We need a new order picker truck for our grocery warehouse customers, about 1,200 a year. Pickers ride it on the long runs. Between near picks they waste time stepping on and off to move it a few metres. I want them to walk alongside, press a button worn on the hand (separate project, it talks by radio) and have the truck creep forward, keep its line along the rack and stop for anything in the way. That stop function has to reach PL d, and the truck must not creep off by remote with someone standing on it.

It carries 2,000 kg: a row of roll cages, or two Euro pallets end to end, entered from the 800 mm side. The pallet openings are 100 mm high and 227 mm wide, starting 72 mm either side of the centreline. Lift at least 110 mm. Speed is 12.4 km/h empty and 9 km/h fully loaded, and it must climb a short 6% dock ramp loaded. If everything else fails, the brake alone must stop it within 4.5 m. Keep it under 900 mm wide, 4.3 m long and 2.5 m high, and under 1,300 kg with its battery, because of the customers' dock lifts. People step on and off hundreds of times a shift, so the step stays below 150 mm. They also brace on the handle, so allow 500 N fore, aft or down.

It works indoors on smooth concrete, 8 hours on a charge at an average of about 1.1 kW. The chargers have DIN 43589 plugs, 320 A. Staff must reach the battery every day without tools, and be able to hoist it out. Aim for a build cost of €8,500 including the battery. How it's made and who supplies what is up to you.

## Design

## What a picking round asks of the truck

Each fork carries 1,000 kg, or 9.8 kN. With a truck of about 1,125 kg and a rider of 80 kg, 3,205 kg rolls. I assume 2% rolling resistance on concrete.

- Level, laden: 3,205 × 9.81 × 0.02 = 630 N.
- 6% ramp, laden: 1,890 + 630 = 2,520 N.
- Energy: 1.1 kW × 8 h = 8.8 kWh.

## Battery, rider and two pallets in one line

Two pallets need 2,400 mm of fork. Ahead of them come the drive unit (350 mm), the battery bay, the platform and a slim tower for the lift. The load face lies 1,466 mm behind the nose, so the truck is 3,866 mm long. A catalogue battery tray, 790 mm long, lies across the truck and sets the 800 mm body width.

| Choice | Taken | Alternative | Why it loses |
|---|---|---|---|
| Front support | drive wheel and one castor, 470 mm apart | central drive wheel, castor each side | a second castor, and springing to keep three wheels loaded |
| Battery type | lead-acid | lithium | dearer, and lighter over the driven wheel |
| Battery size | one tray, 352 kg | two trays | 1,125 + 352 = 1,477 kg, over the limit |
| Fork lift | one cylinder in the tower | a cylinder in each fork | see below |
| Steering | by wire | steering column | it would run down through the battery |

The cost aim decides the first two rows.

## One wheel that drives, steers and brakes

The traction motor stands still on the drive plate, and the gearbox swivels beneath it in a four-point slewing bearing. The motor cables therefore never twist. The wheel is 250 mm in diameter, with a polyurethane tyre for smooth concrete.

| Duty | Needed | Available |
|---|---|---|
| Level, laden | 630 N × 0.125 m = 79 N m | 125 N m rated |
| Ramp, laden | 2,520 N × 0.125 m = 315 N m | 400 N m peak |
| Turning the wheel on the spot | 0.7 × 5.6 kN × 80 mm / 4 = 78 N m | 280 N m rated |

The 5.6 kN wheel load is an estimate. At 12.4 km/h the wheel turns at 263 rpm and the motor, through 15.75:1, at 4,140 rpm.

The spring brake gives 24 × 15.75 = 378 N m, or 3.0 kN at the tyre. The gearbox sets its size, since a broken gear leaves no brake at all: 10% over its nominal torque it gives 416 N m, inside the gearbox's 450 N m, where a 28 N m brake would give 485 N m. Fully laden at 12.4 km/h the truck would need 3,205 × 3.44² / (2 × 3,020) = 6.3 m to stop. So the pump unit's pressure sensor weighs the load, and the speed limit falls from 12.4 km/h at 500 kg to 9 km/h at 2,000 kg.

## Raising both ends of a 2.4 m fork

The fork's inside is only 52 mm high. Pushing the load wheels down from there takes about 10 kN × 135/33 = 41 kN, or 43 kN with the lever angles. At 160 bar that needs a 58 mm bore, which does not fit.

One upright cylinder in the tower lifts the fork carriage on a four-bar linkage with 150 mm links. In each fork a crank pushes a rod, and the rod swings a lever that presses a pair of load wheels down. Heel and tip rise together by 125 mm.

- **Cylinder:** near full lift the forks rise 1 mm for 0.91 mm of ram travel, so with some 250 kg of fork frame it needs 2,250 kg × 9.81 / 0.91 = 24.3 kN. A 50 mm bore needs 124 bar before friction, and the relief valve opens at 160 bar.
- **Push rod:** 40 mm square bar, 1,518 mm between pins, buckles at about 190 kN. A 30 mm bar would buckle at 61 kN, against 65 kN at relief pressure with the forks down.
- **Rod pivots:** 25 mm pins in greased bushes 40 mm long, at 43 kN / 1,000 mm² = 43 MPa.
- **Levelling:** one turn of a rod's differential screw moves the fork tip by 6 mm.

Lowered, the forks are 85 mm high and lie 90 to 270 mm from the centreline, inside the pallet openings. Two rollers in each fork help it over a bottom board, on pallets that have one across the way in.

## A handle that stands on the battery lid

Remote travel needs powered steering anyway, so the handle only turns a sensor. It can then sit on the lid, which tilts 85° toward the platform and uncovers the whole battery. A slam latch holds the lid. With 500 N on the grips, 210 mm above the hinge, the latch's bolt sees 500 × 210/349 = 300 N against its 2 kN.

The battery doors hang on hooks, and the shut lid keeps them down. At 0.5 g sideways the battery leans on a door with 1.7 kN, or 430 N a hook.

## Creeping forward with nobody aboard

A safety laser scanner looks ahead from the hood, and a point laser in each front corner measures the distance to the rack. The creep speed must still be set to stop within the scan's 1.4 m. The floor rides on four rubber buffers of 20 N/mm. At 20 kg it sinks 2.5 mm and trips a switch. One switch sits outside each stop bar, so standing on the floor's edge also counts. Both feet on a 120 mm sill beside it do not, so the sills need pressure mats before release. A two-channel safety controller feeds the brake, contactor, pump relay and lowering valve.

## Making 1,200 a year

Flat plate suits this volume: it needs no press tools and changes cheaply. Moulds go where the skin curves both ways and carries bosses.

| Pieces | Material | Process, and what it asks |
|---|---|---|
| Chassis, forks, linkage plates | S355, S235 | laser or plasma cut, bent, welded; pivot bores reamed in line after welding |
| Sills, castor post, push rods | S355 | sawn stock |
| Top cover, lid, hood, tower shells | ABS | injection moulding; 4 mm walls, drafted sides |
| Front cover, battery doors | S235, 3 mm | laser cut, rolled or flanged |
| Wheel levers | 42CrMo4 | investment casting, heat treated |
| Wheel hub | cast iron | sand casting, turned |
| Pivot pins | 42CrMo4 | turned, hardened, ground, chromed |
| Steering gears | 42CrMo4 | hobbed, hardened |
| Barrel; piston and gland | S355; cast iron | turned |
| Rail clamps | aluminium A356 | gravity die casting |

Gearbox, motors, brake, slewing bearing, castor, tyres, pump unit, battery, latch and sensors are bought. None of them repays its own development at this volume.

## Leads, harnesses and the hose

The battery plug feeds 70 mm² leads through a 300 A fuse, the emergency disconnect and the main contactor. Controllers sit on an aluminium panel that is also their heat sink. One harness runs along the lid's hinge, where it only twists, and up through the hollow handle shaft. Another goes under the floor with the hose to the tower and pole. The tyres insulate, so a conductive strap trails on the floor.

## Building and servicing it

The tower's foot is welded and reamed before the sills close off its bores. The fork frame, with levers and wheels fitted, is pinned to the chassis through a window in the tower. Drive unit, castor, electrics, platform, pole and covers follow. The lid's frame goes on next, then battery, doors, lid cover and handle.

For daily care the user presses the latch button and raises the lid. The doors then lift off by hand, and a hoist takes the battery out.

## Against the brief

| Target | Verdict |
|---|---|
| 2,000 kg | lift force met: 24.3 of 31.4 kN; welded forks to be load tested |
| Pallet fit; lift 110 mm | met: 85 mm forks in 100 mm openings; 125 mm. Roll cages: clear height and width to be asked of the buyer |
| 12.4 and 9 km/h | met: 630 N × 2.5 m/s = 1.6 kW laden and 1.2 kW with 500 kg, of the motor's 2.6 kW |
| 6% ramp | to be tested; torque suffices, grip on one wheel is the question; if it slips, that wheel needs more weight |
| Stop within 4.5 m | to be tested; estimates are 3.7 m at 500 kg, where less weight presses on the driven tyre, and 3,205 × 2.5² / (2 × 3,020) = 3.3 m fully laden on the level. Down the ramp 3,205 × 2.5² / (2 × (3,020 + 630 − 1,890)) = 5.7 m is a miss, so a slope sensor, still missing, must cut the speed |
| 900 × 4,300 × 2,500 mm | met: 804 × 3,866 × 2,470 mm |
| 1,300 kg | 1,125 kg estimated; the bigger battery adds 352 × (13.8 / 11.2 − 1) = 82 kg and makes it 1,207 kg, before any lengthening of its bay; to be weighed |
| Step 150 mm | met: 135 mm |
| 500 N on the handle | not shown yet: 175 MPa at the screw holes of its steel spine is half the 355 MPa yield, but notch, fatigue and a one-handed pull must be worked out, and the spine thickened if it falls short |
| 8 h | just met with a new battery: 8.8 of 11.2 kWh is 79%, and lead-acid should not go beyond about 80%. Missed as it ages: at 80% of its capacity it lasts 0.8 × 0.8 × 11.2 / 1.1 = 6.5 h. Before release it needs a bigger, dearer battery of 8.8 / (0.8 × 0.8) = 13.8 kWh, for which the length and weight limits leave room. Its tray is still to be worked out: twelve larger cells no longer stand in one row across the truck, so bay, lid and doors must be laid out around it, and platform and tower move back |
| DIN plug; battery access and hoisting | met: 320 A; no tools; the open lid stands 60 mm clear of the battery's way up |
| PL d, line keeping, no remote travel with a rider | PL d to be worked out by channel, then all to be tested once the sills are sensed |
| €8,500 | not costed; served by lead-acid, one castor, plate without press tools, bought units; the bigger battery works against it |

I accept these trade-offs, except the last, which stays open:

- Only one wheel drives and brakes, hence the laden speed limit.
- The castor is unsprung, so a shim levels the truck as the tyres wear.
- Large plates within reach are deburred by hand.
- A hard knock can swing the guide rail above the load aside on its clamps, since no pole here can withstand the knock of a moving truck. It then sticks out over the aisle until someone pushes it back. So its lowest point is 2,235 mm up: a rider 2 m tall, in 30 mm soles on the 135 mm step, reaches 2,165 mm, and a rail 2 m up could hit his head. A switch that stops travel while the rail is aside must be added.

The model does not have the bigger battery due before release: it still shows the 11.2 kWh one in its bay.

design.py (build123d, millimetres) builds the pieces and their assembly, and ends with product, the parts list, where each made piece names the folder of its shop programs. Its other words: bodies: what moves as one, the first standing still; joins: how the copies of a body hold; joints: a tree, each at 0 in the pose drawn; stops: copies that meet at the end of a range; loops: pins that close a linkage; couples: gears, screws, belts and cables; rolls: how it runs on the floor; springs: their two ends; cables: drawn only; order: each copy with the way it comes from, and how far; show: about six seconds of the product at work; along: threaded on before the wire is fixed; carries: the load of its use; yearly: how many are made in a year; spec: the ratings, loads, sizes and flows of such a product; drives: what moves each axis; tools: tool points with their payload; unit: two parts of one bought reducer or screw. Part 1 of 6:

FILE: design.py
"""Remote-advance low-level order picker for 2,000 kg, 12.4 km/h empty and 9 km/h laden. x across, y from the nose to the fork tips, z up; right and left as seen from the nose. The forks are raised."""
import functools
from math import acos, asin, atan2, cos, degrees, hypot, pi, radians, sin, sqrt, tan

from build123d import *


# ---- Nose: skirt and front cover
HALF = 400
NOSE_R, NOSE_CORNER_R, NOSE_SWEEP, NOSE_END = 1800, 170, 7.5, 350
SKIRT_T, SKIRT_LOW = 10, 55
SKIRT_SEAM = [(-30, 334), (0, 345), (130, 388), (250, 423), (NOSE_END, 446), (400, 455)]  # y, z
SKIRT_HOLE_D, SKIRT_HOLE_PITCH, SKIRT_HOLE_Z = 9, 220, (112, 270)
SIDE_HOLES, SIDE_PLUG, SIDE_PLUG_D = [(275, 300), (325, 300)], (285, 205), 56  # y, z; the plugs shut two lashing holes
SLOT_ANGLE = 66  # round the corner, from straight ahead
SLOT = [(-78, 196, 9), (62, 184, 22), (62, 240, 6), (-20, 231, 90)]  # along the skirt, z, corner radius
WINDOW, WINDOW_Z = (56, 14, 64, 2), 215  # behind the slot: angle, flat end, height, thickness
COVER_T, COVER_INSET, COVER_LEAN, SEAM_GAP = 3, 4, 5.5, 3
COVER_SEAM = [(20, 778), (50, 827), (96, 880), (150, 918), (220, 950), (290, 965), (NOSE_END, 968), (400, 968)]
VENT_Y, VENT_Z, VENT_PITCH, VENT_AXES, VENT_END_R, VENT_TILT = 289, 814, 68, (45, 21), 13, 20
GRILLE, GRILLE_T, GRILLE_SLOT, GRILLE_PITCH = (100, 220), 1.5, 3, 10
COVER_TAB, COVER_TAB_X, COVER_TAB_Z, COVER_SCREW_X, COVER_PEG_X = (50, 40), 368, (520, 944), 355, 373  # pegs below, screws above the battery

# ---- Top cover, battery lid and scanner hood
WALL, THIN_WALL, DRAFT, SHUT_OFF = 4, 3, 1.5, 4  # an edge on which the mould shuts leans by SHUT_OFF
DECK_BLEND, DISH_BLEND, PLINTH_BLEND = (2, 6), (2, 4), (2, 2)  # inside and outside radius where two walls meet
DECK_END, DECK_EDGE_R, DECK_CORNER_R, LID_LOW = 740, 42, 50, 964
DECK_X = (0, 150, 270, 345, 440)
DECK_ROWS = [(0, (790, 786, 780, 776, 760)), (50, (856, 852, 846, 843, 828)), (110, (919, 914, 908, 909, 893)),  # y, z at each DECK_X
             (180, (972, 967, 958, 964, 950)), (260, (1016, 1010, 998, 1004, 993)), (350, (1043, 1038, 1025, 1023, 1013)),
             (470, (1053, 1046, 1030, 1023, 1013)), (620, (1054, 1046, 1029, 1022, 1012)), (800, (1046, 1039, 1024, 1018, 1008))]
DASH = ((0, 655, 1011), 270, 76)  # a spindle: centre, half length, radius
RIDGE_X, RIDGE_Y, RIDGE_Z, RIDGE_R = 332, (364, 694), 1010, 21
GRAB_LIP, GRAB_DISH = ((226, 322, 1006), 110, 36), ((226, 290, 1040), 92, 40)
COLLAR_D, COLLAR_TOP, COLLAR_HOLE = 146, 1069, 60
DISPLAY_AT, DISPLAY, GROMMET_HOLE = (0, 656, 1070), (124, 44, 9), 24
LID_SCREWS = [(x, y) for x in (-270, 270) for y in (400, 650)]
BOSS_D, PILOT_D, PILOT_DEPTH = 10, 3.3, 14  # for 4.2 tapping screws
WELL_AT, WELL, WELL_R, WELL_FLOOR, WELL_PLUG = (350, 304), (24, 54), 4, 990, (25, 55, 10)
STOP_AT, STOP_WELL_D, STOP_HOLE, STOP_SCREW_PITCH = (-236, 300, 1000), 68, 44, 52
STOP_BRACKET, STOP_BRACKET_TOP, DISCONNECT_CASE = (76, 28), 992, (76, 64, 80)  # width, reach past the switch
BEZEL_AT, BEZEL_TILT, BEZEL_HALF, BEZEL_LONG = (0, 92, 916), 32, 96, 222
BEZEL_OPENING = (79, 36, 207)  # half width, from, to
GATE_PAD = (10, 1, 3)  # on the bezel's rear edge, under the hood: width, reach, height
PLINTH_HALF, PLINTH_NOSE, PLINTH_END, PLINTH_TOP = 104, 84, 340, 1046
HOOD_HALF, HOOD_NOSE, HOOD_END, HOOD_EDGE_R = 91, 66, 336, 14
HOOD_PROFILE = [(50, 990), (192, 1168, 62), (306, 1060, 60), (350, 1056)]  # y, z, radius
HOOD_RIM = [(40, 966), (115, 994, 120), (205, 1074, 30), (284, PLINTH_TOP)]
HOOD_GROOVES, HOOD_SCREWS = (62, 88, 114), [(-45, 305), (45, 305)]  # up the front slope
SCANNER_ALONG, STROBE_ALONG, SHELF_DROP, SHELF_T, SHELF_HALF = 76, 158, 38, 6, 70  # on the bezel's slope
SCANNER_SCREWS, STROBE_SCREWS, SHELF_SCREWS = [(-20, 0), (20, 0)], [(-50, 0), (50, 0)], [(-45, 966), (45, 966)]

# ---- Chassis
PLATE_T, BULKHEAD_T = 6, 10
SILL, SILL_WALL, SILL_R, SILL_TOP = (120, 60), 6, 10, 135
EDGE_BREAK, NOSE_BREAK = 0.3, 0.35  # on the cut edges of plates that a hand can reach; on the ends and openings of the rolled nose
BEND_STEP = 1  # a blank steps back by this at the end of a bend
HUB_CHAMFER = 1  # it leads the tyre's band on
SILL_VENT = 6  # underneath
BAY_FRONT, POST_Y, BAY_TOP, POST_HALF = NOSE_END + BULKHEAD_T, (595, 700), 958, 396
BELLY_T, BELLY_HALF, BELLY_END = 8, 330, (1286, 1345)
STRAP_AT, STRAP_EYE, STRAP_T, STRAP_TRAIL = (0, 990), (25, 30), 3, (25, 60, 100)  # the anti-static strap, under the belly plate; its two bends and its end lie so far behind its screw
BULKHEAD_HALF, BULKHEAD_R = 372, 36  # over the side doors
BRIDGE_HALF, BRIDGE_Y, BRIDGE_TOP, BRIDGE_LOW = 300, (364, 687), 1008, 962  # the lid's steel frame
HINGE, HINGE_X, HINGE_T, HINGE_R, HINGE_PIN, LID_OPEN = (715, 972), 230, 10, 11, (10, 12), 85
STAY_TOP, STAY_FOOT, STAY_EYE, STAY_TUBE, STAY_ROD = (635, 962), (620, 740), (20, 18), (18, 150), 8  # the gas spring
LATCH_AT, LATCH_D, LATCH_HIGH, LATCH_CASE, LATCH_SCREWS = (-100, 402), (28, 18), 38, (40, 44, 70), [(-29, 0), (29, 0)]  # barrel and button
BOLT, BOLT_Z, BOLT_REACH, BOLT_THROW = (20, 10), 936, 8, 12  # its ramp rides over the striker, and it springs into the window
STRIKER, STRIKER_WINDOW, STRIKER_SCREW_X, STRIKER_SET = (96, 38, 10), (30, 15), 32, 3  # slots in the bulkhead set it down onto the bolt
FLOOR_DUCT, POWER_DUCT = (-90, 102, 110, 34), (40, 102, 90, 34)  # x, z, width, height
PLUG_AT, PLUG_SOCKET, PLUG_LONG, PLUG_TONGUE, PLUG_SCREWS = (35, 790), (150, 91, 47), 110, (40, 78, 34), [(-20, -36), (-20, 36)]  # DIN 43589, 320 A
MAIN_FUSE = (-130, 870, 110, 48, 36, 2)
DOOR_Y, DOOR_TOP, DOOR_T, DOOR_LIP, DOOR_HEAD, DOOR_CHAMFER = (363, 592), 956, 3, 36, 20, 14  # the doors keep the battery in; the shut lid lies over their heads, and keeps them down
RING_Z, RING_D = 926, 38
PEG_D, PEG_LONG, COVER_PEG_LONG, DOOR_LUG = 8, 20, 16, (24, 40, 10)
HOOK_SCREW = (4, 13, 3.1, 9)  # DIN 923, M6: shoulder, head, its height, thread. The rear lip runs behind these heads, and the front lip floats on plain pegs
HOOK_X, HOOK_Z, HOOK_LIFT, HOOK_PLAY = 381, (210, 890), 25, (0.5, 2.5)  # with the lid open a door lifts by its ring, then comes off outward; play across and in height
DOOR_SWITCH = (378, 700)  # x, z: it senses the door's lip
BATTERY, BATTERY_Y, SKID, SKID_PITCH, GUIDE_X = (790, 212, 784), 477, (720, 40, 10), 90, 250  # the catalogue tray of twelve 3 PzS cells
SPACER_Z, SPACER_HALF = (300, 700), 280
KNEE_PAD, KNEE_Z, KICK_DEEP, KICK_TOP = (768, 404, 48), 698, 60, 492
FLOOR, FLOOR_Y, FLOOR_R, FLOOR_T, MAT_T = (552, 458), 992, 10, 5, 6
BUFFER_D, BUFFERS = 30, [(x, y) for x in (-225, 225) for y in (-190, 190)]
PRESENCE, PRESENCE_PITCH = [(x, 0) for x in (210, -210)], 44  # one outside each stop bar, so the edge that is stood on always trips one
PRESENCE_LEAD = (200, 730)  # x, y: where a lead turns back toward its switch
TRIP_SCREW, TRIP_SUNK, TRIP_GAP, CLINCH_D = (6, 12), 3.5, 2.5, 8.7  # set screws under the mat; the empty floor sinks 1.5, and they are set to trip the switches 2.5 lower, at 20 kg
FLOOR_STOP, FLOOR_STOP_X, FLOOR_TRAVEL = (420, 8), 165, 8  # the floor lands on two bars at half the switches' travel

# ---- Tower
TOWER_FRONT, TOWER_END, TOWER_STEEL, TOWER_CORNER_R = 1226, 1400, 738, 70
TOWER_WALL_T, TOWER_WALL_HALF, TOWER_TOP_T, TOWER_WINDOW = 10, 285, 8, (135, 270, 660)
TOWER_PANEL_T, TOWER_PANEL_SCREWS = 2, [(x, z) for x in (-262, 262) for z in (108, 700)]
FRAME_T, FRAME_FRONT, FRAME_HALF, FRAME_HIGH = 6, 1286, (130, 170), 420
FRAME_SCREW_Z, SHELL_SCREW_X, BACK_SCREW_X = (860, 1140), 90, 155
TOWER_ARCH, TOWER_SPLIT = (1236, 1298), 1384  # height at the corners and in the middle
BACK_RIBS, BACK_HOLE, BACK_HOLE_D = (80, 260), (34, 1263), 8
WING_ROWS = [(720, 0, 70), (840, 2, 68), (960, 12, 56), (1080, 40, 36), (1170, 80, 22), (1240, 146, 18), (1300, 220, 18)]  # z, set back, corner radius
RECESS_Y, RECESS_TOP, TOWER_BLEND = 1322, 1162, (3, 7)
RIM_FALL, FOOT_LIP_X = 1.8, 392  # the lower rim falls to the rear, for draft; a lip turns in along it under each side
RECESS_EDGE = [(292, 752), (312, 900), (354, 1050), (378, 1170), (380, 1340)]  # x, z
COLUMN_HALF, COLUMN_FRONT, COLUMN_TOP, COLUMN_R = 178, 1266, 1240, 55
PAD_HALF, PAD_Z, PAD_T, PAD_CROWN, PAD_R = 174, (872, 1176), 40, 20, 44
PAD_GROOVES = [(144, 180), (130, 150), (116, 120)]  # x, length
PICK_BUTTON, PICK_D = (1356, 1085), 22
SPRUE_HOLE = 10  # behind the back pad

# ---- Pole, lamp and guide rail
POLE_Y, POLE_D, POLE_T, POLE_TOP = 1335, 50, 4, 2410
POLE_FOOT, POLE_SCREWS = (130, 80, 8), [(x, y) for x in (-50, 50) for y in (-26, 26)]
RAIL_OFFSET, RAIL_D, RAIL_T, RAIL_Z, RAIL_BEND_R, RAIL_LONG, RAIL_FALL = 92, 38, 2, (1310, 2260), 114, 2270, 3  # knocked aside, it still clears a rider's head
CLAMP_Z, CLAMP_HIGH, CLAMP_WALL, CLAMP_GAP, CLAMP_WEB, CLAMP_SCREW_Y, CLAMP_SCREW_PITCH = (1344, 2172), 36, 10, 1, 24, 49, 16
CLAMP_EAR, EAR_SCREW_Y = (10, 50), -42  # in front of the pole: half thickness, reach
LAMP_Z, LAMP_D, LAMP_HIGH, CAP_CROWN = 2328, (116, 154), 54, 11
STRUT_WIDE, STRUT_T, STRUT_HIGH, STRUT_ANGLES = (14, 25), 2.5, 47, (30, 150, 270)
LENS_LAND = (0.5, 2.5)  # set back and height of the lens's upper rim: its gate's vestige stays clear of the cap
LAMP_BOARD_D, LAMP_BOARD_Z, LAMP_SCREW_CIRCLE, LAMP_SCREW_DROP = (54, 104), 7, 90, 18

# ---- Handle, about its axis; z = 0 in the middle of the hand guard
HANDLE_AT, HANDLE_RISE, HANDLE_RANGE = (0, 540, 1130), 25, 60
LOOP_ROWS = [(0, -26, 24, 27), (66, -21, 23, 26), (122, 2, 21, 24), (156, 46, 18, 22), (166, 94, 16, 19), (165, 120, 15, 18)]  # x, y, half width, half height
LOOP_WALL, LOOP_SCREWS = 2.5, [(-11, -34), (11, -34)]
THUMB_PAD_AT, THUMB_PAD_ANGLE, THUMB_PAD = (116, 10), 38, (36, 10, 1.6)  # on the guard's inner shoulders: half length and radius of a spindle, and how far it stands out
GRIP_Y, BAR_D, GRIP_D, GRIP_X = 112, 20, 31, (58, 149)
GRIP_BORE, GRIP_GROOVES, GRIP_PITCH, GRIP_GROOVE = 0.97 * BAR_D, 10, 8, (3, 0.5)  # a groove's width and depth
POD_PLAN = [(50, 6, 12), (48, 34, 20), (27, 78, 30), (27, 150, 10)]
POD_PROFILE = [(0, 14), (34, 20, 20), (96, 92, 30), (160, 78)]
POD_SCREWS, THUMB_D, THUMB_HUB, THUMB_X, THUMB_RANGE = [(-15, 136), (15, 136)], 56, 28, 29, 25
BAR_SCREWS = [(-10, GRIP_Y), (10, GRIP_Y)]
BUTTON_D, BUTTONS, LEAD_D = 12, [(10, 26), (-10, 26), (0, 41)], 3  # raise, lower and brake, on the pod's slope toward the driver
HORN_WINDOW = (15, 7)  # half axes in plan; the key's rubber gives over it
HORN_STEM, HANDLE_BOARD, HANDLE_BOARD_ALONG, HANDLE_BOARD_SCREWS = (14, 6, 16.8), (40, 44), 78, [(-14, 0), (14, 0)]  # stem: along the key, diameter, length
NECK_RIM = (-24, -43)  # in front of the hand guard, and under it
SPINE_HALF, SPINE_T, SPINE_FOOT, SPINE_Y, SPINE_BUSH = 20, 8, -52, (-50, 35, 99, 142), (18, 14)
HEAD_D, HEAD_FLANGE, HEAD_HIGH, HEAD_BOLT_CIRCLE = 60, (104, 8), 54, 84
SHAFT_D, SHAFT_BORE, SHAFT_FLANGE, SHAFT_LOW, SHAFT_SCREWS = 25, 12, (56, 10), 964, [(-12, 14), (12, 14)]
STOP_LEVER, STOP_LEVER_Z, POST_R, POST_D = (72, 16, 12), 987, 62, 16
SENSOR_Z, SENSOR_EARS, SENSOR_SPACER = (967, 984), (45, 20), (10, 5.5)  # ears: radius, angle
LEVER_HUB, LEVER_SEAT, SHAFT_FLAT = 46, 22, 1.5
SPRING, SPRING_R, SPRING_ANCHOR, SPRING_Z, ANCHOR_D = (15, 2), 42, 150, 977, (7, 5)  # 60 N as fitted, 5 N m at full lock

# ---- Drive and steer unit
DRIVE_AT, DRIVE_PLATE_Z, DRIVE_PLATE_T, DECK_SPLIT = (225, 195), 342, 20, -20
WHEEL_D, WHEEL_W, RIM_D, WHEEL_WEB, WHEEL_PILOT, WHEEL_SEAT, WHEEL_BOLT_CIRCLE = 250, 80, 200, (-6, 6), 40, (110, 2), 80
BAND_T = 5  # of the press-on tyre
LAY_OFFSET, SPUR_RATIO, BEVEL_RATIO, GEARBOX_Z, GEARBOX_D, GEARBOX_SPIGOT = 72, 3.5, 4.5, (254, 296), 270, 130
GEARBOX_SCREW_CIRCLE, GEARBOX_SCREW_ANGLES = 165, (25, 75, 125, -25, -75, -125)
SLEW_D, SLEW_HIGH, SLEW_SCREW_CIRCLE, SLEW_RECESS = (200, 262), 25, 240, 3
MODULE, RING_TEETH, PINION_TEETH, GEAR_W, PINION_W, BACKLASH = 2.5, 112, 18, 18, 28, 0.15
MOTOR_D, MOTOR_HIGH, MOTOR_FLANGE, MOTOR_PILOT, MOTOR_SCREW_CIRCLE, MOTOR_SHAFT = 170, 280, (214, 12), 110, 194, 24
BRAKE_D, BRAKE_HIGH, BRAKE_SCREW_CIRCLE = 130, 48, 112
STEER_MOTOR, STEER_FLANGE, STEER_PILOT, STEER_SCREW_CIRCLE, STEER_SHAFT, KEY = (80, 270), (86, 10), 56, 104, 20, (6, 25)
HOME_SWITCH, HOME_CAM = (138, -45), (142, 95, 2)  # radius, angle; the cam's radius, angle and thickness
CASTOR_AT, CASTOR_WHEEL, CASTOR_TRAIL, CASTOR_HIGH, CASTOR_PLATE, CASTOR_POST = (-245, 195), (180, 80), 45, 230, (175, 140, 12), (80, 6)
CASTOR_SHIM = 3  # its thickness levels the truck as the tyres wear
CASTOR_SCREWS = [(x, y) for x in (-70, 70) for y in (-52.5, 52.5)]
LASER_R, LASER, LASER_Z, LASER_SCREWS = 143, (24, 26, 44), 182, [(-7, 0), (7, 0)]
PUMP_AT, PUMP_FOOT, PUMP_SCREWS = (-150, 150), (176, 136, 8), [(x, y) for x in (-74, 74) for y in (-54, 54)]
HOSE_WAY, POWER_WAY, LASER_WAYS, LASER_WAY_D = (-90, 305, 70, 40), (40, 305, 90, 40), [(335, 325), (-335, 325)], 16

# ---- Controller panel on the front bulkhead: x, z, then width, height, depth and terminals
PANEL, PANEL_T, PANEL_SCREWS = (-340, 120, 480, 900), 8, [(x, z) for x in (-326, 104) for z in (496, 884)]
INVERTER, STEER_DRIVER, CONTACTOR = (10, 672, 170, 160, 66, 5), (-160, 672, 120, 160, 52, 4), (-284, 630, 110, 80, 90, 2)
FUSE_BLOCK, SAFETY, CONVERTER, ALARM = (-215, 525, 200, 60, 40, 6), (-284, 735, 110, 90, 50, 5), (-160, 812, 120, 70, 34, 3), (-284, 822, 84, 56, 40, 2)
BOARD_AT, BOARD, BOARD_T, BOARD_POST, BOARD_SCREWS = (4, 822), (150, 100), 1.6, 10, [(x, y) for x in (-69, 69) for y in (-44, 44)]
SOCKET_UP, BOARD_SOCKETS = 8, {"supply": (-48, 38), "nose": (-4, 38), "handle": (42, 38), "coils": (-42, -38), "tower": (0, -38), "safety": (26, -38), "drives": (47, -38)}

# ---- Forks and lift linkage, with the forks lowered; (y, z). Linkage, wheels and fork tips
LIFT, FORK_FACE, FORK_X, FORK, FORK_TOP, FORK_T, FORK_BEND = 125, 1436, 180, (180, 60, 2400), 85, 8, 12
TIP_LONG, TIP_HALF, TIP_HIGH, TIP_BEND_START = 430, 56, 38, 0.2
CARRIAGE_T, CARRIAGE_HALF, CARRIAGE_TOP, RIB_T, RIB_TOP = 10, 280, 690, 40, 590
LINK, LINK_T, LOW_PIVOT, HIGH_PIVOT, SIDE_PLAY = 150, 15, (1260, 140), (1260, 560), 1
TIE_D, TIE_AT = 30, 70  # a bar welded between its two plates makes each crank and link one piece, which cannot leave its pins
CRANK_ARM, CRANK_ANGLE, LEVER_ARM, LEVER_ANGLE, LEVER_LONG, LEVER_PIVOT = 42, 72, 33, 102, 135, (2895, 33)
PIVOT_D, PIVOT_BUSH_D = 25, 28  # links, rods and levers, on greased bushes: 53 MPa at most under the rated load
GREASE_WAY, GREASE_THREAD, GREASE_HOLE, NIPPLE_WELL = 5, (6, 9), 3, (12, 3)
PIN_D, PIN_PLAY, BUSH_D, BUSH_LONG, AXLE_SEAT, SPRING_PIN = 20, 0.05, 23, 25, 19.97, (5, 36)  # cylinder, bogies and rollers. Pins slide in by hand; only the wheel axles are pressed
PIN_STUB, PIN_FLAT, KEEPER, KEEPER_SCREW, EAR_KEEPER = 9, 6, (20, 22, 4), 19, -5
ROD, EYE_R, EYE_NECK, EYE_LONG, EYE_DROP = 40, (19, 18), (8, 7, 16), (52, 130), 12  # square bar: it buckles at 200 kN, and carries 43 kN; front and rear eye, whose neck lies off centre
STUD, STUD_PLAIN, ROD_THREAD, ROD_START = (24, 1.5, 60), 8, (27, 3, 45), 159  # thread, pitch, length
ADJUSTER, ADJUSTER_START, ADJUSTER_THREAD, JAM_NUTS = (36, 50, 60), 82, 40, ((36, 12), (41, 13.5))  # across flats, hexagon's and shank's length
DOUBLER_T, DOUBLER_Y, DOUBLER_Z = 15, (1700, 3385), (FORK_TOP - FORK[1], 64)
SKID_LOW, SKID_HALF = 14, (15, 80)  # the doublers swell down to shield the lever's hub: its flat, and the ends of its ramps
HEEL_T, HEEL_FRONT, PIN_WAY, KEY_WAY = 20, (1335, 1355), 30, 16  # front edge at the knee and at the top
LOW_EYE_R, LOAD_STOP, LOAD_STOP_LONG = 20, (60, 30, 3, 6), 600  # the stops keep a load 10 clear of the rail's clamps
ROD_WINDOW, WHEEL_WINDOW = (53, 2760, 2928), (53, 2950, 3126)  # half width, from, to
LOAD_WHEEL, LOAD_CORE, SHIM_D, BOGIE_PITCH, BOGIE_T, ARM_T = (82, 82), 64, 28, 108, 10, 13
BEARING_D, TIGHT = 47, 0.04  # 6204 in the load wheels, 6005 in the steer head; interference of pressed parts
BEARING_BORE = BEARING_D - TIGHT / 2
HUB_R, HUB_TROUGH = 18, (14.5, -5)  # between its ears the lever's hub is an open trough, for the rod's eye: radius, front edge
ROLLER_D, ROLLER_BORE, ROLLERS = 64, 20.5, [(3200, 42), (3345, 42)]  # they stand 15 under the forks, which pass over a pallet's bottom board of 22
CYLINDER_FOOT, LUG_T, LUG_TOP, CROSS_RIB = (1310, 125), 10, 245, (32, 12)
BORE, BARREL_D, RAM_D, BASE_Z, PISTON_HIGH, GLAND = 50, 65, 36, (26, 76, 96), 36, (56, 1.5, 18, 40, 18)  # gland: thread, pitch, threaded, inside, flange
WELD_BEVEL = (6, 3.5)
LIFT_SWITCH, SWITCH_GAP = (FORK_X - FORK[0] / 2 + FORK_T + HEEL_T / 2, 1366), 1.5  # over a heel plate; its thread sets the gap


# ======== Sketch helpers
def outline(corners):
    """A face through corners (x, y) or (x, y, radius)."""
    points, edges, ends = [Vector(c[0], c[1]) for c in corners], [], []
    for k, (c, p) in enumerate(zip(corners, points)):
        a, b = (points[k - 1] - p).normalized(), (points[(k + 1) % len(points)] - p).normalized()
        if len(c) > 2 and c[2]:
            half = acos(a.dot(b)) / 2
            ends.append((p + a * (c[2] / tan(half)), p + (a + b).normalized() * (c[2] / sin(half) - c[2]), p + b * (c[2] / tan(half))))
        else:
            ends.append((p,))
    for here, after in zip(ends, ends[1:] + ends[:1]):
        if len(here) == 3:
            edges.append(Edge.make_three_point_arc(*here))
        if (after[0] - here[-1]).length > 1e-5:
            edges.append(Edge.make_line(here[-1], after[0]))
    return facing_up(Face(Wire(edges)))


def facing_up(face):
    return face if face.normal_at().Z > 0 else -face


def both_sides(corners):
    """Half an outline, and its mirror image about x = 0."""
    return [*corners, *((-c[0], *c[1:]) for c in reversed(corners) if c[0])]


def shifted(path, by):
    """An open path moved sideways, to its left; corners keep their centres."""
    points, out = [Vector(c[0], c[1]) for c in path], []
    lefts = [Vector(0, 0, 1).cross((b - a).normalized()) for a, b in zip(points, points[1:])]
    for c, p, m, n in zip(path, points, lefts[:1] + lefts, lefts + lefts[-1:]):
        q = p + (m + n) * (by / (1 + m.dot(n)))
        out.append((q.X, q.Y, max(c[2] - by * (1 if m.cross(n).Z > 0 else -1), 0.5)) if len(c) > 2 else (q.X, q.Y))
    return out


def band(path, t):
    """The section of a bent sheet: path is one skin, and the metal lies to its left."""
    return outline([*path, *reversed(shifted(path, t))])


def lobes(circles):
    """A link's outline: the tangents round circles (x, y, r), taken anticlockwise."""
    normals = [atan2(b[1] - a[1], b[0] - a[0]) - acos((a[2] - b[2]) / hypot(b[0] - a[0], b[1] - a[1])) for a, b in zip(circles, circles[1:] + circles[:1])]
    on = lambda c, angle: (c[0] + c[2] * cos(angle), c[1] + c[2] * sin(angle))
    edges = []
    for k, c in enumerate(circles):
        a, b = normals[k - 1], normals[k]
        edges += [Edge.make_three_point_arc(on(c, a), on(c, a + (b - a) % (2 * pi) / 2), on(c, b)), Edge.make_line(on(c, b), on(circles[(k + 1) % len(circles)], b))]
    return facing_up(Face(Wire(edges)))


def oblong(x0, x1, y0, y1, r=0):
    return outline([(x0, y0, r), (x1, y0, r), (x1, y1, r), (x0, y1, r)])


def disc(d, x=0, y=0):
    return Pos(x, y) * Face(Wire.make_circle(d / 2))


def centred(w, h, r=0, x=0, y=0):
    return oblong(x - w / 2, x + w / 2, y - h / 2, y + h / 2, r)


def hexagon(across):
    return outline(ring_of(across / cos(pi / 6), 6))


def oval(a, b):
    return Face(Wire([Edge.make_ellipse(a, b)]))


def lathe(profile):
    """A half section (radius, z), to be revolved about Z."""
    return Plane.XZ * outline(profile)


def level(z):
    return Plane.XY.offset(z)


def side_view(x):
    """Sketch plane (y, z) at x; it extrudes toward +x."""
    return Plane.YZ.offset(x)


def front_view(y):
    """Sketch plane (x, z) at y; it extrudes toward -y."""
    return Plane.XZ.offset(-y)


def polar(r, angle, about=(0, 0)):
    return about[0] + r * cos(radians(angle)), about[1] + r * sin(radians(angle))


def ring_of(d, count, start=0, about=(0, 0)):
    return [polar(d / 2, start + 360 * k / count, about) for k in range(count)]


def mirrored(points):
    return [(s * p[0], *p[1:]) for p in points for s in (1, -1)]


def holes(d, points, plane, depth):
    """Holes in the piece being built, at points of a plane and along its normal."""
    extrude([plane * disc(d, *p) for p in points], amount=depth, mode=Mode.SUBTRACT)


def cut(face, depth):
    extrude(face, amount=depth, mode=Mode.SUBTRACT)


def flange(a, b, t, r, heights):
    """Bends a flange up from the edge a to b of the sheet being built; heights at a and at b."""
    a, b = Vector(*a), Vector(*b)
    along = (b - a).normalized()
    out = along.cross(Vector(0, 0, 1))
    revolve(Plane(a, x_dir=along, z_dir=out) * oblong(0, (b - a).length, 0, t), Axis(a + Vector(0, 0, t + r), -along), 90)
    extrude(Plane(a + out * r, x_dir=along, z_dir=out) * outline([(0, t + r), ((b - a).length, t + r), ((b - a).length, heights[1]), (0, heights[0])]), amount=t)


def deburred(blank, t, size=EDGE_BREAK, small=32):
    """A plate t thick, with the cut edges of both its faces broken."""
    with BuildPart() as plate:
        add(blank)
        normals = {}
        for face in plate.faces():
            for edge in face.edges():
                normals.setdefault(edge, []).append(face.normal_at(edge @ 0.5))
        square = [edge for edge, sides in normals.items() if sides[0].dot(sides[-1]) < 0.5]
        chamfer([edge for edge in square if abs(edge.length - t) > 0.1 * t and not (edge.is_closed and edge.length < pi * small)], size)  # not across the plate, nor round small holes
    return plate.part


def spindle(centre, half, r, w=0, axis=(1, 0, 0)):
    """A lens-shaped swell, w under its skin."""
    big = (half ** 2 + r ** 2) / (2 * r)
    end = sqrt((big - w) ** 2 - (big - r) ** 2)
    plane = Plane(centre, x_dir=axis, z_dir=Vector(*axis).cross(Vector(0, 0, -1)))
    section = Face(Wire([Edge.make_three_point_arc((-end, 0), (0, r - w), (end, 0)), Edge.make_line((end, 0), (-end, 0))]))
    return Solid.revolve(plane * section, 360, Axis(centre, axis))


def under_line(path, floor, smooth=False):
    """Side view of all that lies between a line and a floor."""
    if not smooth:
        return outline([*path, (path[-1][0], floor), (path[0][0], floor)])
    line = [Vector(*p) for p in path]
    return facing_up(Face(Wire([Edge.make_spline(line), *Wire.make_polygon([line[-1], (line[-1].X, floor), (line[0].X, floor), line[0]], close=False).edges()])))


def drafted(corners, z0, z1, angle=DRAFT, plane=Plane.XY):
    """Two sections to loft between: an anticlockwise outline at z0, and the same leaning in by angle at z1."""
    return [plane.offset(z0) * outline(corners), plane.offset(z1) * outline(inset(corners, abs(z1 - z0) * tan(radians(angle))))]


def cone(d, at, z0, z1, angle=DRAFT, plane=Plane.XY):
    """The same for a round boss or well."""
    return [plane.offset(z0) * disc(d, *at[:2]), plane.offset(z1) * disc(d - 2 * abs(z1 - z0) * tan(radians(angle)), *at[:2])]


def pilots(points, plane, depth=PILOT_DEPTH):
    """Cored holes for tapping screws, in the moulding being built."""
    for at in points:
        loft(cone(PILOT_D + 0.1, at, 0, depth, 0.6, plane), mode=Mode.SUBTRACT)


def crest_r(w, blend):
    """Radius of a moulding's raised edge, w under its skin."""
    inside, outside = blend
    return outside + (inside - outside) * w / WALL


def root_r(w, blend):
    """The same for a hollow edge."""
    return crest_r(WALL - w, blend)


def inset(corners, by):
    return shifted([corners[-1], *corners, corners[0]], by)[1:-1]


def box_corners(x0, x1, y0, y1, r):
    return [(x0, y0, r), (x1, y0, r), (x1, y1, r), (x0, y1, r)]


def height_on(rows, y):
    """z of the smooth line through rows (y, z)."""
    return Edge.make_spline([Vector(*r) for r in rows]).find_intersection_points(Axis((y, 0, 0), (0, 1, 0)))[0].Y


# ======== Nose
def nose_path(by, end):
    """The nose in plan, set in by so much, from its left rear end round the front to its right rear end."""
    apex = NOSE_R - NOSE_R / cos(radians(NOSE_SWEEP))
    corner = (HALF, apex + HALF * tan(radians(NOSE_SWEEP)), NOSE_CORNER_R)
    return shifted([(-HALF, end), (-HALF, *corner[1:]), (0, apex, NOSE_R), corner, (HALF, end)], by)


LEANING = Plane((0, 0, SKIRT_SEAM[1][1]), x_dir=(1, 0, 0), z_dir=(0, sin(radians(COVER_LEAN)), cos(radians(COVER_LEAN))))
CORNER_CENTRE = (HALF - NOSE_CORNER_R, nose_path(0, 0)[3][1] + NOSE_CORNER_R * tan(radians(45 - NOSE_SWEEP / 2)))


def seam_sections(rows, by, t, plane, gap, reach, broken, count=41):
    """Sections of what a seam line takes off a wrapped sheet, t thick. They stand square to the sheet, as a cut edge does."""
    rim = Wire(outline(nose_path(by + t / 2, NOSE_END + 20)).edges().sort_by(Axis.Y)[:-1])
    land, wide = t / 2 - EDGE_BREAK, t / 2 + 2
    profile = both_sides([(land, 0), (wide, (land - wide) * reach / abs(reach)), (wide, reach)] if broken else [(wide, 0), (wide, reach)])
    sections = []
    for k in range(count):
        p, along = plane.from_local_coords(rim @ (k / (count - 1))), rim % (k / (count - 1))
        across = plane.x_dir * along.Y - plane.y_dir * along.X
        for _ in range(3):
            p += plane.z_dir * (height_on(rows, min(max(p.Y, rows[0][0] + 1), rows[-1][0] - 1)) + gap - p.Z)
        sections.append(Face(Wire.make_polygon([p + across * u + plane.z_dir * v for u, v, *_ in profile])))
    return sections


def round_corner(side, angle, r):
    """A sketch plane that touches the nose's corner at radius r."""
    out = Vector(side * sin(radians(angle)), -cos(radians(angle)), 0)
    return Plane(Vector(side * CORNER_CENTRE[0], CORNER_CENTRE[1], 0) + out * r, x_dir=Vector(0, 0, 1).cross(out), z_dir=out)


def make_skirt(broken=True):
    """broken: after deburring."""
    with BuildPart() as plate:
        extrude(level(SKIRT_LOW) * band(nose_path(0, NOSE_END), SKIRT_T), amount=420)
        for side in (1, -1):  # windows of the point lasers
            slot = outline([(side * u, z, r) for u, z, r in SLOT])
            loft([round_corner(side, SLOT_ANGLE, NOSE_CORNER_R * k) * slot.transform_geometry(Matrix([[k, 0, 0, 0], [0, 1, 0, 0], [0, 0, 1, 0]])) for k in (0.7, 1.1)], mode=Mode.SUBTRACT)
        for k in (-1, 0, 1):
            turn = degrees(k * SKIRT_HOLE_PITCH / NOSE_R)
            holes(SKIRT_HOLE_D, [(0, z) for z in SKIRT_HOLE_Z], Plane(Pos(0, NOSE_R) * Rot(0, 0, turn) * front_view(-NOSE_R - 5).location), -20)
        holes(SKIRT_HOLE_D, SIDE_HOLES, side_view(-HALF), 2 * HALF)
        holes(SIDE_PLUG_D, [SIDE_PLUG], side_view(-HALF), 2 * HALF)
    with BuildPart() as skirt:
        add(deburred(plate.part, SKIRT_T, NOSE_BREAK, small=0) if broken else plate.part)
        loft(seam_sections(SKIRT_SEAM, 0, SKIRT_T, Plane.XY, 0, 200, broken), mode=Mode.SUBTRACT)
    return skirt.part


def make_laser_window():
    """It keeps fingers and dirt from the steering gears; origin at the corner's centre."""
    r, (angle, flat, high, thick) = NOSE_CORNER_R - SKIRT_T, WINDOW
    section = lathe([(r - thick, -high / 2), (r, -high / 2), (r, high / 2), (r - thick, high / 2)])
    with BuildPart() as window:
        revolve(section, -Axis.Z, angle)
        extrude(section, amount=flat, dir=(0, 1, 0))
    return window.part


def vent_places():
    return [Pos(VENT_Y, VENT_Z + k * VENT_PITCH) * Rot(0, 0, VENT_TILT) for k in (-1, 0, 1)]


def vent_outline():
    """An oval of four tangent arcs."""
    (a, b), r = VENT_AXES, VENT_END_R
    flank = (a ** 2 + b ** 2 - 2 * a * r) / (2 * (b - r))
    x, y = polar(r, degrees(atan2(flank - b, a - r)), (a - r, 0))
    arcs = [((s * x, -s * y), (s * a, 0), (s * x, s * y)) for s in (1, -1)] + [((s * x, s * y), (0, s * b), (-s * x, s * y)) for s in (1, -1)]
    return facing_up(Face(Wire([Edge.make_three_point_arc(*arc) for arc in arcs])))


def make_front_cover(broken=True):
    with BuildPart() as sheet:
        extrude(LEANING.offset(-20) * band(nose_path(COVER_INSET, NOSE_END + 10), COVER_T), amount=720)
        split(bisect_by=front_view(NOSE_END - 1))
        cut([side_view(-HALF) * (place * vent_outline()) for place in vent_places()], 2 * HALF)
    with BuildPart() as cover:
        add(deburred(sheet.part, COVER_T, NOSE_BREAK) if broken else sheet.part)
        loft(seam_sections(SKIRT_SEAM, COVER_INSET, COVER_T, LEANING, SEAM_GAP / 2, -200, broken), mode=Mode.SUBTRACT)
        loft(seam_sections(COVER_SEAM, COVER_INSET, COVER_T, LEANING, 0, 300, broken), mode=Mode.SUBTRACT)
    return cover.part


def vent_grille_blank():
    with BuildPart() as grille:
        extrude(centred(*GRILLE, 6), amount=GRILLE_T)
        with BuildSketch() as slots:
            with GridLocations(GRILLE_PITCH, VENT_PITCH, 9, 3):
                SlotOverall(VENT_PITCH - 12, GRILLE_SLOT, rotation=90)
        extrude(slots.sketch, amount=GRILLE_T, mode=Mode.SUBTRACT)
    return grille.part


def make_vent_grille():
    return deburred(vent_grille_blank(), GRILLE_T)


def make_cover_tab():
    """The upper pair take screws, the lower pair sit on pegs."""
    with BuildPart() as tab:
        extrude(centred(*COVER_TAB, 3), amount=PLATE_T)
        holes(6, [(COVER_SCREW_X - COVER_TAB_X, 0)], Plane.XY, PLATE_T)
        holes(PEG_D + 0.5, [(COVER_PEG_X - COVER_TAB_X, 0)], Plane.XY, PLATE_T)
    return tab.part


# ======== Top cover and battery lid: two parts of one dome
@functools.cache
def deck(w):
    """The dome over the power unit, w under its skin."""
    low, high = 760, 1120
    def plan(z):
        lean, by = (z - LEANING.origin.Z) * tan(radians(COVER_LEAN)), COVER_INSET + w + (z - LID_LOW) * tan(radians(DRAFT))
        front = [(x, y + lean + (LID_LOW - z) * tan(radians(DRAFT)), r) for x, y, r in nose_path(by, DECK_END)[1:4]]
        end = DECK_END + COVER_INSET - by
        return level(z) * outline([*front, (HALF - by, end, DECK_CORNER_R + COVER_INSET - by), (by - HALF, end, DECK_CORNER_R + COVER_INSET - by)])
    def crown(k):
        (y, zs), before, after = DECK_ROWS[k], DECK_ROWS[max(k - 1, 0)], DECK_ROWS[min(k + 1, len(DECK_ROWS) - 1)]
        slope = atan2(after[1][0] - before[1][0], after[0] - before[0])
        line = [Vector(x, y + w * sin(slope), z - w * cos(slope)) for x, z in both_sides(list(zip(DECK_X, zs))[::-1])]
        top = [Vector(p.X, p.Y, high + 50) for p in (line[-1], line[0])]
        return Face(Wire([Edge.make_spline(line, parameters=[-float(x) for x, _ in both_sides([(x, 0) for x in DECK_X[::-1]])]), *Wire.make_polygon([line[-1], *top, line[0]], close=False).edges()]))
    with BuildPart() as dome:
        loft([plan(low), plan(high)])
        loft([crown(k) for k in range(len(DECK_ROWS))], mode=Mode.SUBTRACT)
        fillet(dome.faces().sort_by(Axis.Z)[-1].edges(), DECK_EDGE_R - w)
    return dome.part


def deck_z(x, y):
    return max(p.Z for p, _ in deck(0).find_intersection_points(Axis((x, y, 0), (0, 0, 1))))


BEZEL = Plane(BEZEL_AT, x_dir=(1, 0, 0), z_dir=(0, -sin(radians(BEZEL_TILT)), cos(radians(BEZEL_TILT))))
PLINTH_KNEE = BEZEL_AT[1] + (PLINTH_TOP - BEZEL_AT[2]) / tan(radians(BEZEL_TILT))
PLINTH_LINE = [(BEZEL_AT[1] - 40, BEZEL_AT[2] - 40 * tan(radians(BEZEL_TILT))), (PLINTH_KNEE, PLINTH_TOP, 12), (NOSE_END + 20, PLINTH_TOP)]
OVERHANG = tan(radians(3))  # cut ends lean by this, so that the mould shuts on them


def u_plan(half, nose, end, r=8):
    """A plan with a round nose."""
    return [(-half, nose, half - 2), (half, nose, half - 2), (half, end, r), (-half, end, r)]


def well(side):
    return box_corners(side * WELL_AT[0] - WELL[0] / 2, side * WELL_AT[0] + WELL[0] / 2, WELL_AT[1] - WELL[1] / 2, WELL_AT[1] + WELL[1] / 2, WELL_R)


def well_room(sections, w):
    """What a well takes out of the dome, with its floor blended into its walls."""
    with BuildPart(mode=Mode.PRIVATE) as room:
        loft(sections)
        fillet(room.faces().sort_by(Axis.Z)[0].edges(), root_r(w, DECK_BLEND))
    return room.part


@functools.cache
def top_cover_form(w):
    with BuildPart() as plinth:
        loft(drafted(inset(u_plan(PLINTH_HALF + 3, PLINTH_NOSE - 1, PLINTH_END + 3, 20), w), 880, 1060))
        extrude(side_view(-130) * under_line(shifted(PLINTH_LINE, -w), 860), amount=260, mode=Mode.INTERSECT)
        fillet(plinth.edges(Select.NEW), crest_r(w, PLINTH_BLEND))
    with BuildPart() as form:
        add(deck(w))
        for swell in (plinth.part, spindle(*GRAB_LIP, w)):
            add(swell)
            fillet(form.edges(Select.NEW), root_r(w, PLINTH_BLEND))
        add(spindle(*GRAB_DISH, -w), mode=Mode.SUBTRACT)
        fillet(form.edges(Select.NEW), crest_r(w, DISH_BLEND))
        for sections in (*(drafted(inset(well(side), -w), WELL_FLOOR - w, 1060, -2) for side in (1, -1)), cone(STOP_WELL_D + 2 * w, STOP_AT, STOP_AT[2] - w, 1060, -8)):
            add(well_room(sections, w), mode=Mode.SUBTRACT)
            fillet(form.edges(Select.NEW), crest_r(w, DECK_BLEND))
    return form.part


def top_cover_trim(by=0):
    """Side views of what lies beyond the top cover's rim."""
    return [under_line([(y, z + SEAM_GAP + by) for y, z in COVER_SEAM], 700, True),
            outline([(NOSE_END - 300 * OVERHANG, 750), (800, 750), (800, 1150), (NOSE_END + 100 * OVERHANG, 1150)])]


def scanner_opening():
    half, start, end = BEZEL_OPENING
    return u_plan(half, start, end, 12)


def make_top_cover():
    with BuildPart() as cover:
        add(top_cover_form(0))
        add(top_cover_form(WALL), mode=Mode.SUBTRACT)
        for view in top_cover_trim():
            cut(side_view(-450) * view, 900)
        extrude(BEZEL.offset(0) * outline(inset(scanner_opening(), -1)), amount=30, dir=(0, 0, 1), both=True, mode=Mode.SUBTRACT)
        holes(4.8, HOOD_SCREWS, level(PLINTH_TOP - 10), 12)
        holes(8, mirrored([WELL_AT]), level(WELL_FLOOR - 6), 8)
        loft(cone(STOP_HOLE, STOP_AT, STOP_AT[2] - 6, STOP_AT[2] + 2, -2), mode=Mode.SUBTRACT)  # with the knob off, the cover lifts over the switch
    return cover.part


def make_well_plug():
    with BuildPart() as plug:
        extrude(centred(*WELL_PLUG[:2], WELL_R), amount=WELL_PLUG[2])
    return plug.part


def display_well():
    x, y, _ = DISPLAY_AT
    return box_corners(x - DISPLAY[0] / 2 - 2, x + DISPLAY[0] / 2 + 2, y - DISPLAY[1] / 2 - 2, y + DISPLAY[1] / 2 + 2, 7)


DISPLAY_SCREWS, GROMMET_AT = [(DISPLAY_AT[0] + x, DISPLAY_AT[1]) for x in (-48, 48)], (DISPLAY_AT[0], DISPLAY_AT[1] - 8)


@functools.cache
def lid_form(w):
    with BuildPart() as collar:
        loft(cone(COLLAR_D + 3 - 2 * w, HANDLE_AT, 1030, COLLAR_TOP - w, 3))
        fillet(collar.edges().sort_by(Axis.Z)[-1], 6 - w)
    with BuildPart() as ridges:
        for x in (RIDGE_X, -RIDGE_X):  # they keep papers from sliding off
            r = RIDGE_R - w
            revolve(level(RIDGE_Z) * outline([(x, RIDGE_Y[0] + w), (x + r, RIDGE_Y[0] + w, r - 0.5), (x + r, RIDGE_Y[1] - w, r - 0.5), (x, RIDGE_Y[1] - w)]), Axis((x, 0, RIDGE_Z), (0, 1, 0)))
    with BuildPart() as form:
        add(deck(w))
        for swell in (spindle(*DASH, w), collar.part, ridges.part):
            add(swell)
            fillet(form.edges(Select.NEW), root_r(w, DECK_BLEND))
        add(well_room(drafted(inset(display_well(), -w), DISPLAY_AT[2] - w, 1100, -5), w), mode=Mode.SUBTRACT)
        fillet(form.edges(Select.NEW), crest_r(w, DECK_BLEND))
    return form.part


def lid_trim():
    start = NOSE_END + SEAM_GAP
    return outline([(0, 700), (800, 700), (800, LID_LOW), (start + (1050 - LID_LOW) * OVERHANG, LID_LOW), (start - 100 * OVERHANG, 1150), (0, 1150)])


def make_lid():
    with BuildPart() as lid:
        add(lid_form(0))
        add(lid_form(WALL), mode=Mode.SUBTRACT)
        cut(side_view(-450) * lid_trim(), 900)
        for at in LID_SCREWS:
            loft(cone(BOSS_D, at, deck_z(*at) - WALL / 2, BRIDGE_TOP, 1))
            fillet(lid.edges(Select.NEW), WALL / 4)
            pilots([at], level(BRIDGE_TOP), deck_z(*at) - THIN_WALL - BRIDGE_TOP)
        holes(COLLAR_HOLE, [HANDLE_AT[:2]], level(COLLAR_TOP - 8), 10)
        loft(cone(LATCH_D[0] + 1.5, LATCH_AT, BRIDGE_TOP + 24, BRIDGE_TOP + LATCH_HIGH + 8, -2), mode=Mode.SUBTRACT)
        holes(4.5, DISPLAY_SCREWS, level(DISPLAY_AT[2] - 6), 8)
        holes(16, [GROMMET_AT], level(DISPLAY_AT[2] - 6), 8)
    return lid.part


@functools.cache
def hood_form(w):
    plan = inset(u_plan(HOOD_HALF, HOOD_NOSE - 2, HOOD_END + 3, 26), w)
    with BuildPart() as form:
        loft(drafted(plan, 930, 1180, 2))
        extrude(side_view(-120) * under_line(shifted(HOOD_PROFILE, -w), 900), amount=240, mode=Mode.INTERSECT)
        crest = [e for e in form.edges() if e.bounding_box().min.Z > 960 and sum(abs(f.normal_at().Z) < 0.1 for f in form.faces() if e in f.edges()) == 1]
        fillet(crest, HOOD_EDGE_R - w)
    return form.part


def hood_trim(by=0):
    return under_line([(p[0], p[1] + by, *p[2:]) for p in (*HOOD_RIM, PLINTH_LINE[-1])], 900)


def make_hood():
    foot, peak = (Vector(0, *p[:2]) for p in HOOD_PROFILE[:2])
    up = (peak - foot).normalized()
    with BuildPart() as hood:
        add(hood_form(0))
        add(hood_form(WALL), mode=Mode.SUBTRACT)
        cut(side_view(-120) * hood_trim(), 240)
        for along in HOOD_GROOVES:
            add(spindle(foot + up * along + Vector(1, 0, 0).cross(up) * 9, 110, 10.2), mode=Mode.SUBTRACT)
        for at in HOOD_SCREWS:
            loft(cone(BOSS_D, at, max(p.Z for p, _ in hood_form(0).find_intersection_points(Axis((*at, 0), (0, 0, 1)))) - 3.5, PLINTH_TOP, 1))
        pilots(HOOD_SCREWS, level(PLINTH_TOP))
    return hood.part


def make_bezel():
    wide, reach, high = GATE_PAD
    with BuildPart() as bezel:
        loft(drafted(u_plan(BEZEL_HALF, 0, BEZEL_LONG), 0, WALL, 20))
        loft(drafted(box_corners(-wide / 2, wide / 2, BEZEL_LONG - WALL, BEZEL_LONG + reach, 0.8), 0, high))
        loft(drafted(scanner_opening(), 0, WALL, -45), mode=Mode.SUBTRACT)
    return bezel.part


SHELF = BEZEL.offset(-SHELF_DROP)


def make_scanner_shelf():
    start, knee = (SHELF.from_local_coords((0, along, 0)) for along in (40, 214))
    with BuildPart() as shelf:
        extrude(side_view(-SHELF_HALF) * band([(NOSE_END, SHELF_SCREWS[0][1] - 16), (NOSE_END, knee.Z, 2 * SHELF_T + 1), (knee.Y, knee.Z, 2 * SHELF_T + 1), (start.Y, start.Z)], SHELF_T), amount=2 * SHELF_HALF)
        for along, screws in ((SCANNER_ALONG, SCANNER_SCREWS), (STROBE_ALONG, STROBE_SCREWS)):
            holes(5.5, [(x, along) for x, _ in screws], SHELF, -SHELF_T)
            holes(16, [(0, along)], SHELF, -SHELF_T)
        holes(6, SHELF_SCREWS, front_view(NOSE_END), SHELF_T)
    return shelf.part

# ======== Tower shells and pads
def arched(half, low, corner, crown, radii):
    """Front view with a bowed top; radii at the lower and the upper corners."""
    lean = 1.55 * (crown - corner) / half
    bow = (half * lean - (crown - corner)) / (hypot(1, lean) - 1)
    return [(-half, low, radii[0]), (half, low, radii[0]), (half, corner, radii[1]), (0, corner + half * lean, bow * 0.98), (-half, corner, radii[1])]


FACING = Plane.XZ  # lofts along the pull of the tower's mouldings: offsets are -y


@functools.cache
def tower_form(w):
    def wing(k):
        (z, back, r), before, after = WING_ROWS[k], WING_ROWS[max(k - 1, 0)], WING_ROWS[min(k + 1, len(WING_ROWS) - 1)]
        y = TOWER_FRONT + 2 + back + w * hypot(1, (after[1] - before[1]) / (after[0] - before[0]))
        half = HALF - 5 + (y - TOWER_FRONT - 2) / 60 - w  # the sides open by 1 in 60
        return level(z) * outline([(-half, y, r - w), (half, y, r - w), (half + 5, y + 300), (-half - 5, y + 300)])

    def recess_edge(y, grow):
        edge = [Vector(x + grow + w, z - (grow + w if k == 0 else 0)) for k, (x, z) in enumerate(RECESS_EDGE)]
        other = [Vector(-p.X, p.Y) for p in edge]
        return front_view(y) * facing_up(Face(Wire([Edge.make_spline(edge), Edge.make_line(edge[-1], other[-1]), Edge.make_spline(other[::-1]), Edge.make_line(other[0], edge[0])])))

    with BuildPart() as recess:
        loft([recess_edge(RECESS_Y + w, 0), recess_edge(TOWER_FRONT - 10, 5)])
        fillet(recess.edges() - recess.faces().sort_by(Axis.Y)[0].edges(), root_r(w, TOWER_BLEND))
    with BuildPart() as column:
        loft(drafted(inset(box_corners(-COLUMN_HALF - 4, COLUMN_HALF + 4, 725, COLUMN_TOP + 40, 14), w), -1440, -1240, DRAFT, FACING))
        extrude(side_view(-250) * outline(inset([(COLUMN_FRONT, 690), (1450, 690), (1450, COLUMN_TOP + 3), (COLUMN_FRONT, COLUMN_TOP - 2, COLUMN_R)], w)), amount=500, mode=Mode.INTERSECT)
        fillet(column.edges(Select.NEW) - column.faces().sort_by(Axis.Y)[-1].edges(), crest_r(w, TOWER_BLEND))
    with BuildPart() as form:
        loft([wing(k) for k in range(len(WING_ROWS))])
        add(recess.part, mode=Mode.SUBTRACT)
        fillet(form.edges(Select.NEW), crest_r(w, TOWER_BLEND))
        add(column.part)
        fillet(form.edges(Select.NEW), root_r(w, TOWER_BLEND))
    return form.part


def tower_trim():
    """Side view of what lies under and behind the front shell."""
    return outline([(TOWER_FRONT, TOWER_STEEL + RIM_FALL), (TOWER_SPLIT, TOWER_STEEL), (TOWER_SPLIT, 1400), (1800, 1400), (1800, 600), (TOWER_FRONT, 600)])


def tower_room(w):
    """The shell's inside. Below, it opens between the two lips, whose edges lean so that the mould shuts on them."""
    deep, fall = TOWER_SPLIT - TOWER_FRONT, RIM_FALL / (TOWER_SPLIT - TOWER_FRONT)
    top = Plane((0, TOWER_SPLIT, TOWER_STEEL + THIN_WALL), x_dir=(1, 0, 0), z_dir=(0, fall, 1))
    lip = [*((FOOT_LIP_X + y * tan(radians(SHUT_OFF)), y) for y in (WALL, -deep)), (HALF, -deep), (HALF, WALL)]
    with BuildPart(mode=Mode.PRIVATE) as room:
        add(tower_form(w))
        cut([top * outline([(side * x, y) for x, y in lip]) for side in (1, -1)], -30)
    return room.part


def pocket_mouths():
    return [drafted(box_corners(*sorted((s * (COLUMN_HALF + 7), s * (HALF - 11))), RECESS_TOP, 1400, 3), -1440, -1200, -0.6, FACING) for s in (1, -1)]


def pole_slot(grow=0):
    r = POLE_D / 2 + 1 + grow
    half, front = r * tan(radians(45 - SHUT_OFF / 2)), POLE_Y - r
    return outline(both_sides([(half, front, r - 0.5), (half + (TOWER_END - front) * tan(radians(SHUT_OFF)), TOWER_END)]))


def tower_moulding():
    screws = mirrored([(SHELL_SCREW_X, z) for z in FRAME_SCREW_Z])
    with BuildPart() as shell:
        add(tower_form(0))
        add(tower_room(WALL), mode=Mode.SUBTRACT)
        cut(side_view(-450) * tower_trim(), 900)
        for mouth in pocket_mouths():
            loft(mouth, mode=Mode.SUBTRACT)
        cut(level(COLUMN_TOP - 12) * pole_slot(), 24)
        for at in screws:
            loft(cone(BOSS_D, at, -COLUMN_FRONT - WALL / 2, -FRAME_FRONT, 1, FACING))
        pilots(screws, front_view(FRAME_FRONT), PILOT_DEPTH + 1)
    return shell.part


def make_tower_shell():
    with BuildPart() as shell:
        add(tower_moulding())
        holes(SPRUE_HOLE, [(0, sum(PAD_Z) / 2)], front_view(COLUMN_FRONT), -WALL)
        for side in (1, -1):
            holes(PICK_D + 0.5, [PICK_BUTTON], side_view(side * (HALF - 14)), side * 20)
    return shell.part


def tower_back_form(w):
    with BuildPart() as form:
        extrude(front_view(TOWER_END + bool(w)) * outline(inset(arched(HALF - 2, TOWER_STEEL, *TOWER_ARCH, (8, 24)), w)), amount=TOWER_END + bool(w) - TOWER_SPLIT - w, taper=3)
        chamfer(form.faces().sort_by(Axis.Y)[0].edges(), 3 - w / 2)
    return form.part


def make_tower_back():
    with BuildPart() as back:
        add(tower_back_form(0))
        add(tower_back_form(WALL), mode=Mode.SUBTRACT)
        for x in (*BACK_RIBS, *(-x for x in BACK_RIBS)):  # ribs
            loft(drafted(box_corners(x - 1.3, x + 1.3, TOWER_STEEL + 3, TOWER_ARCH[0], 0), -TOWER_SPLIT - WALL + 1, 2 - TOWER_END, 1, FACING))
        holes(8, mirrored([(BACK_SCREW_X, z) for z in FRAME_SCREW_Z]), front_view(TOWER_END), 20)
        holes(BACK_HOLE_D, mirrored([BACK_HOLE]), front_view(TOWER_END), 20)
    return back.part


def make_back_pad():
    high = PAD_Z[1] - PAD_Z[0]
    with BuildPart() as pad:
        loft(drafted(arched(PAD_HALF, -high / 2, high / 2, high / 2 + PAD_CROWN, (PAD_R, PAD_R)), 0, PAD_T, 4))
        fillet(pad.faces().sort_by(Axis.Z)[-1].edges(), 14)
        for x, long in mirrored(PAD_GROOVES):
            loft(drafted(box_corners(x - 3.5, x + 3.5, -long / 2, long / 2, 3), PAD_T, PAD_T - 3, 25), mode=Mode.SUBTRACT)
    return pad.part
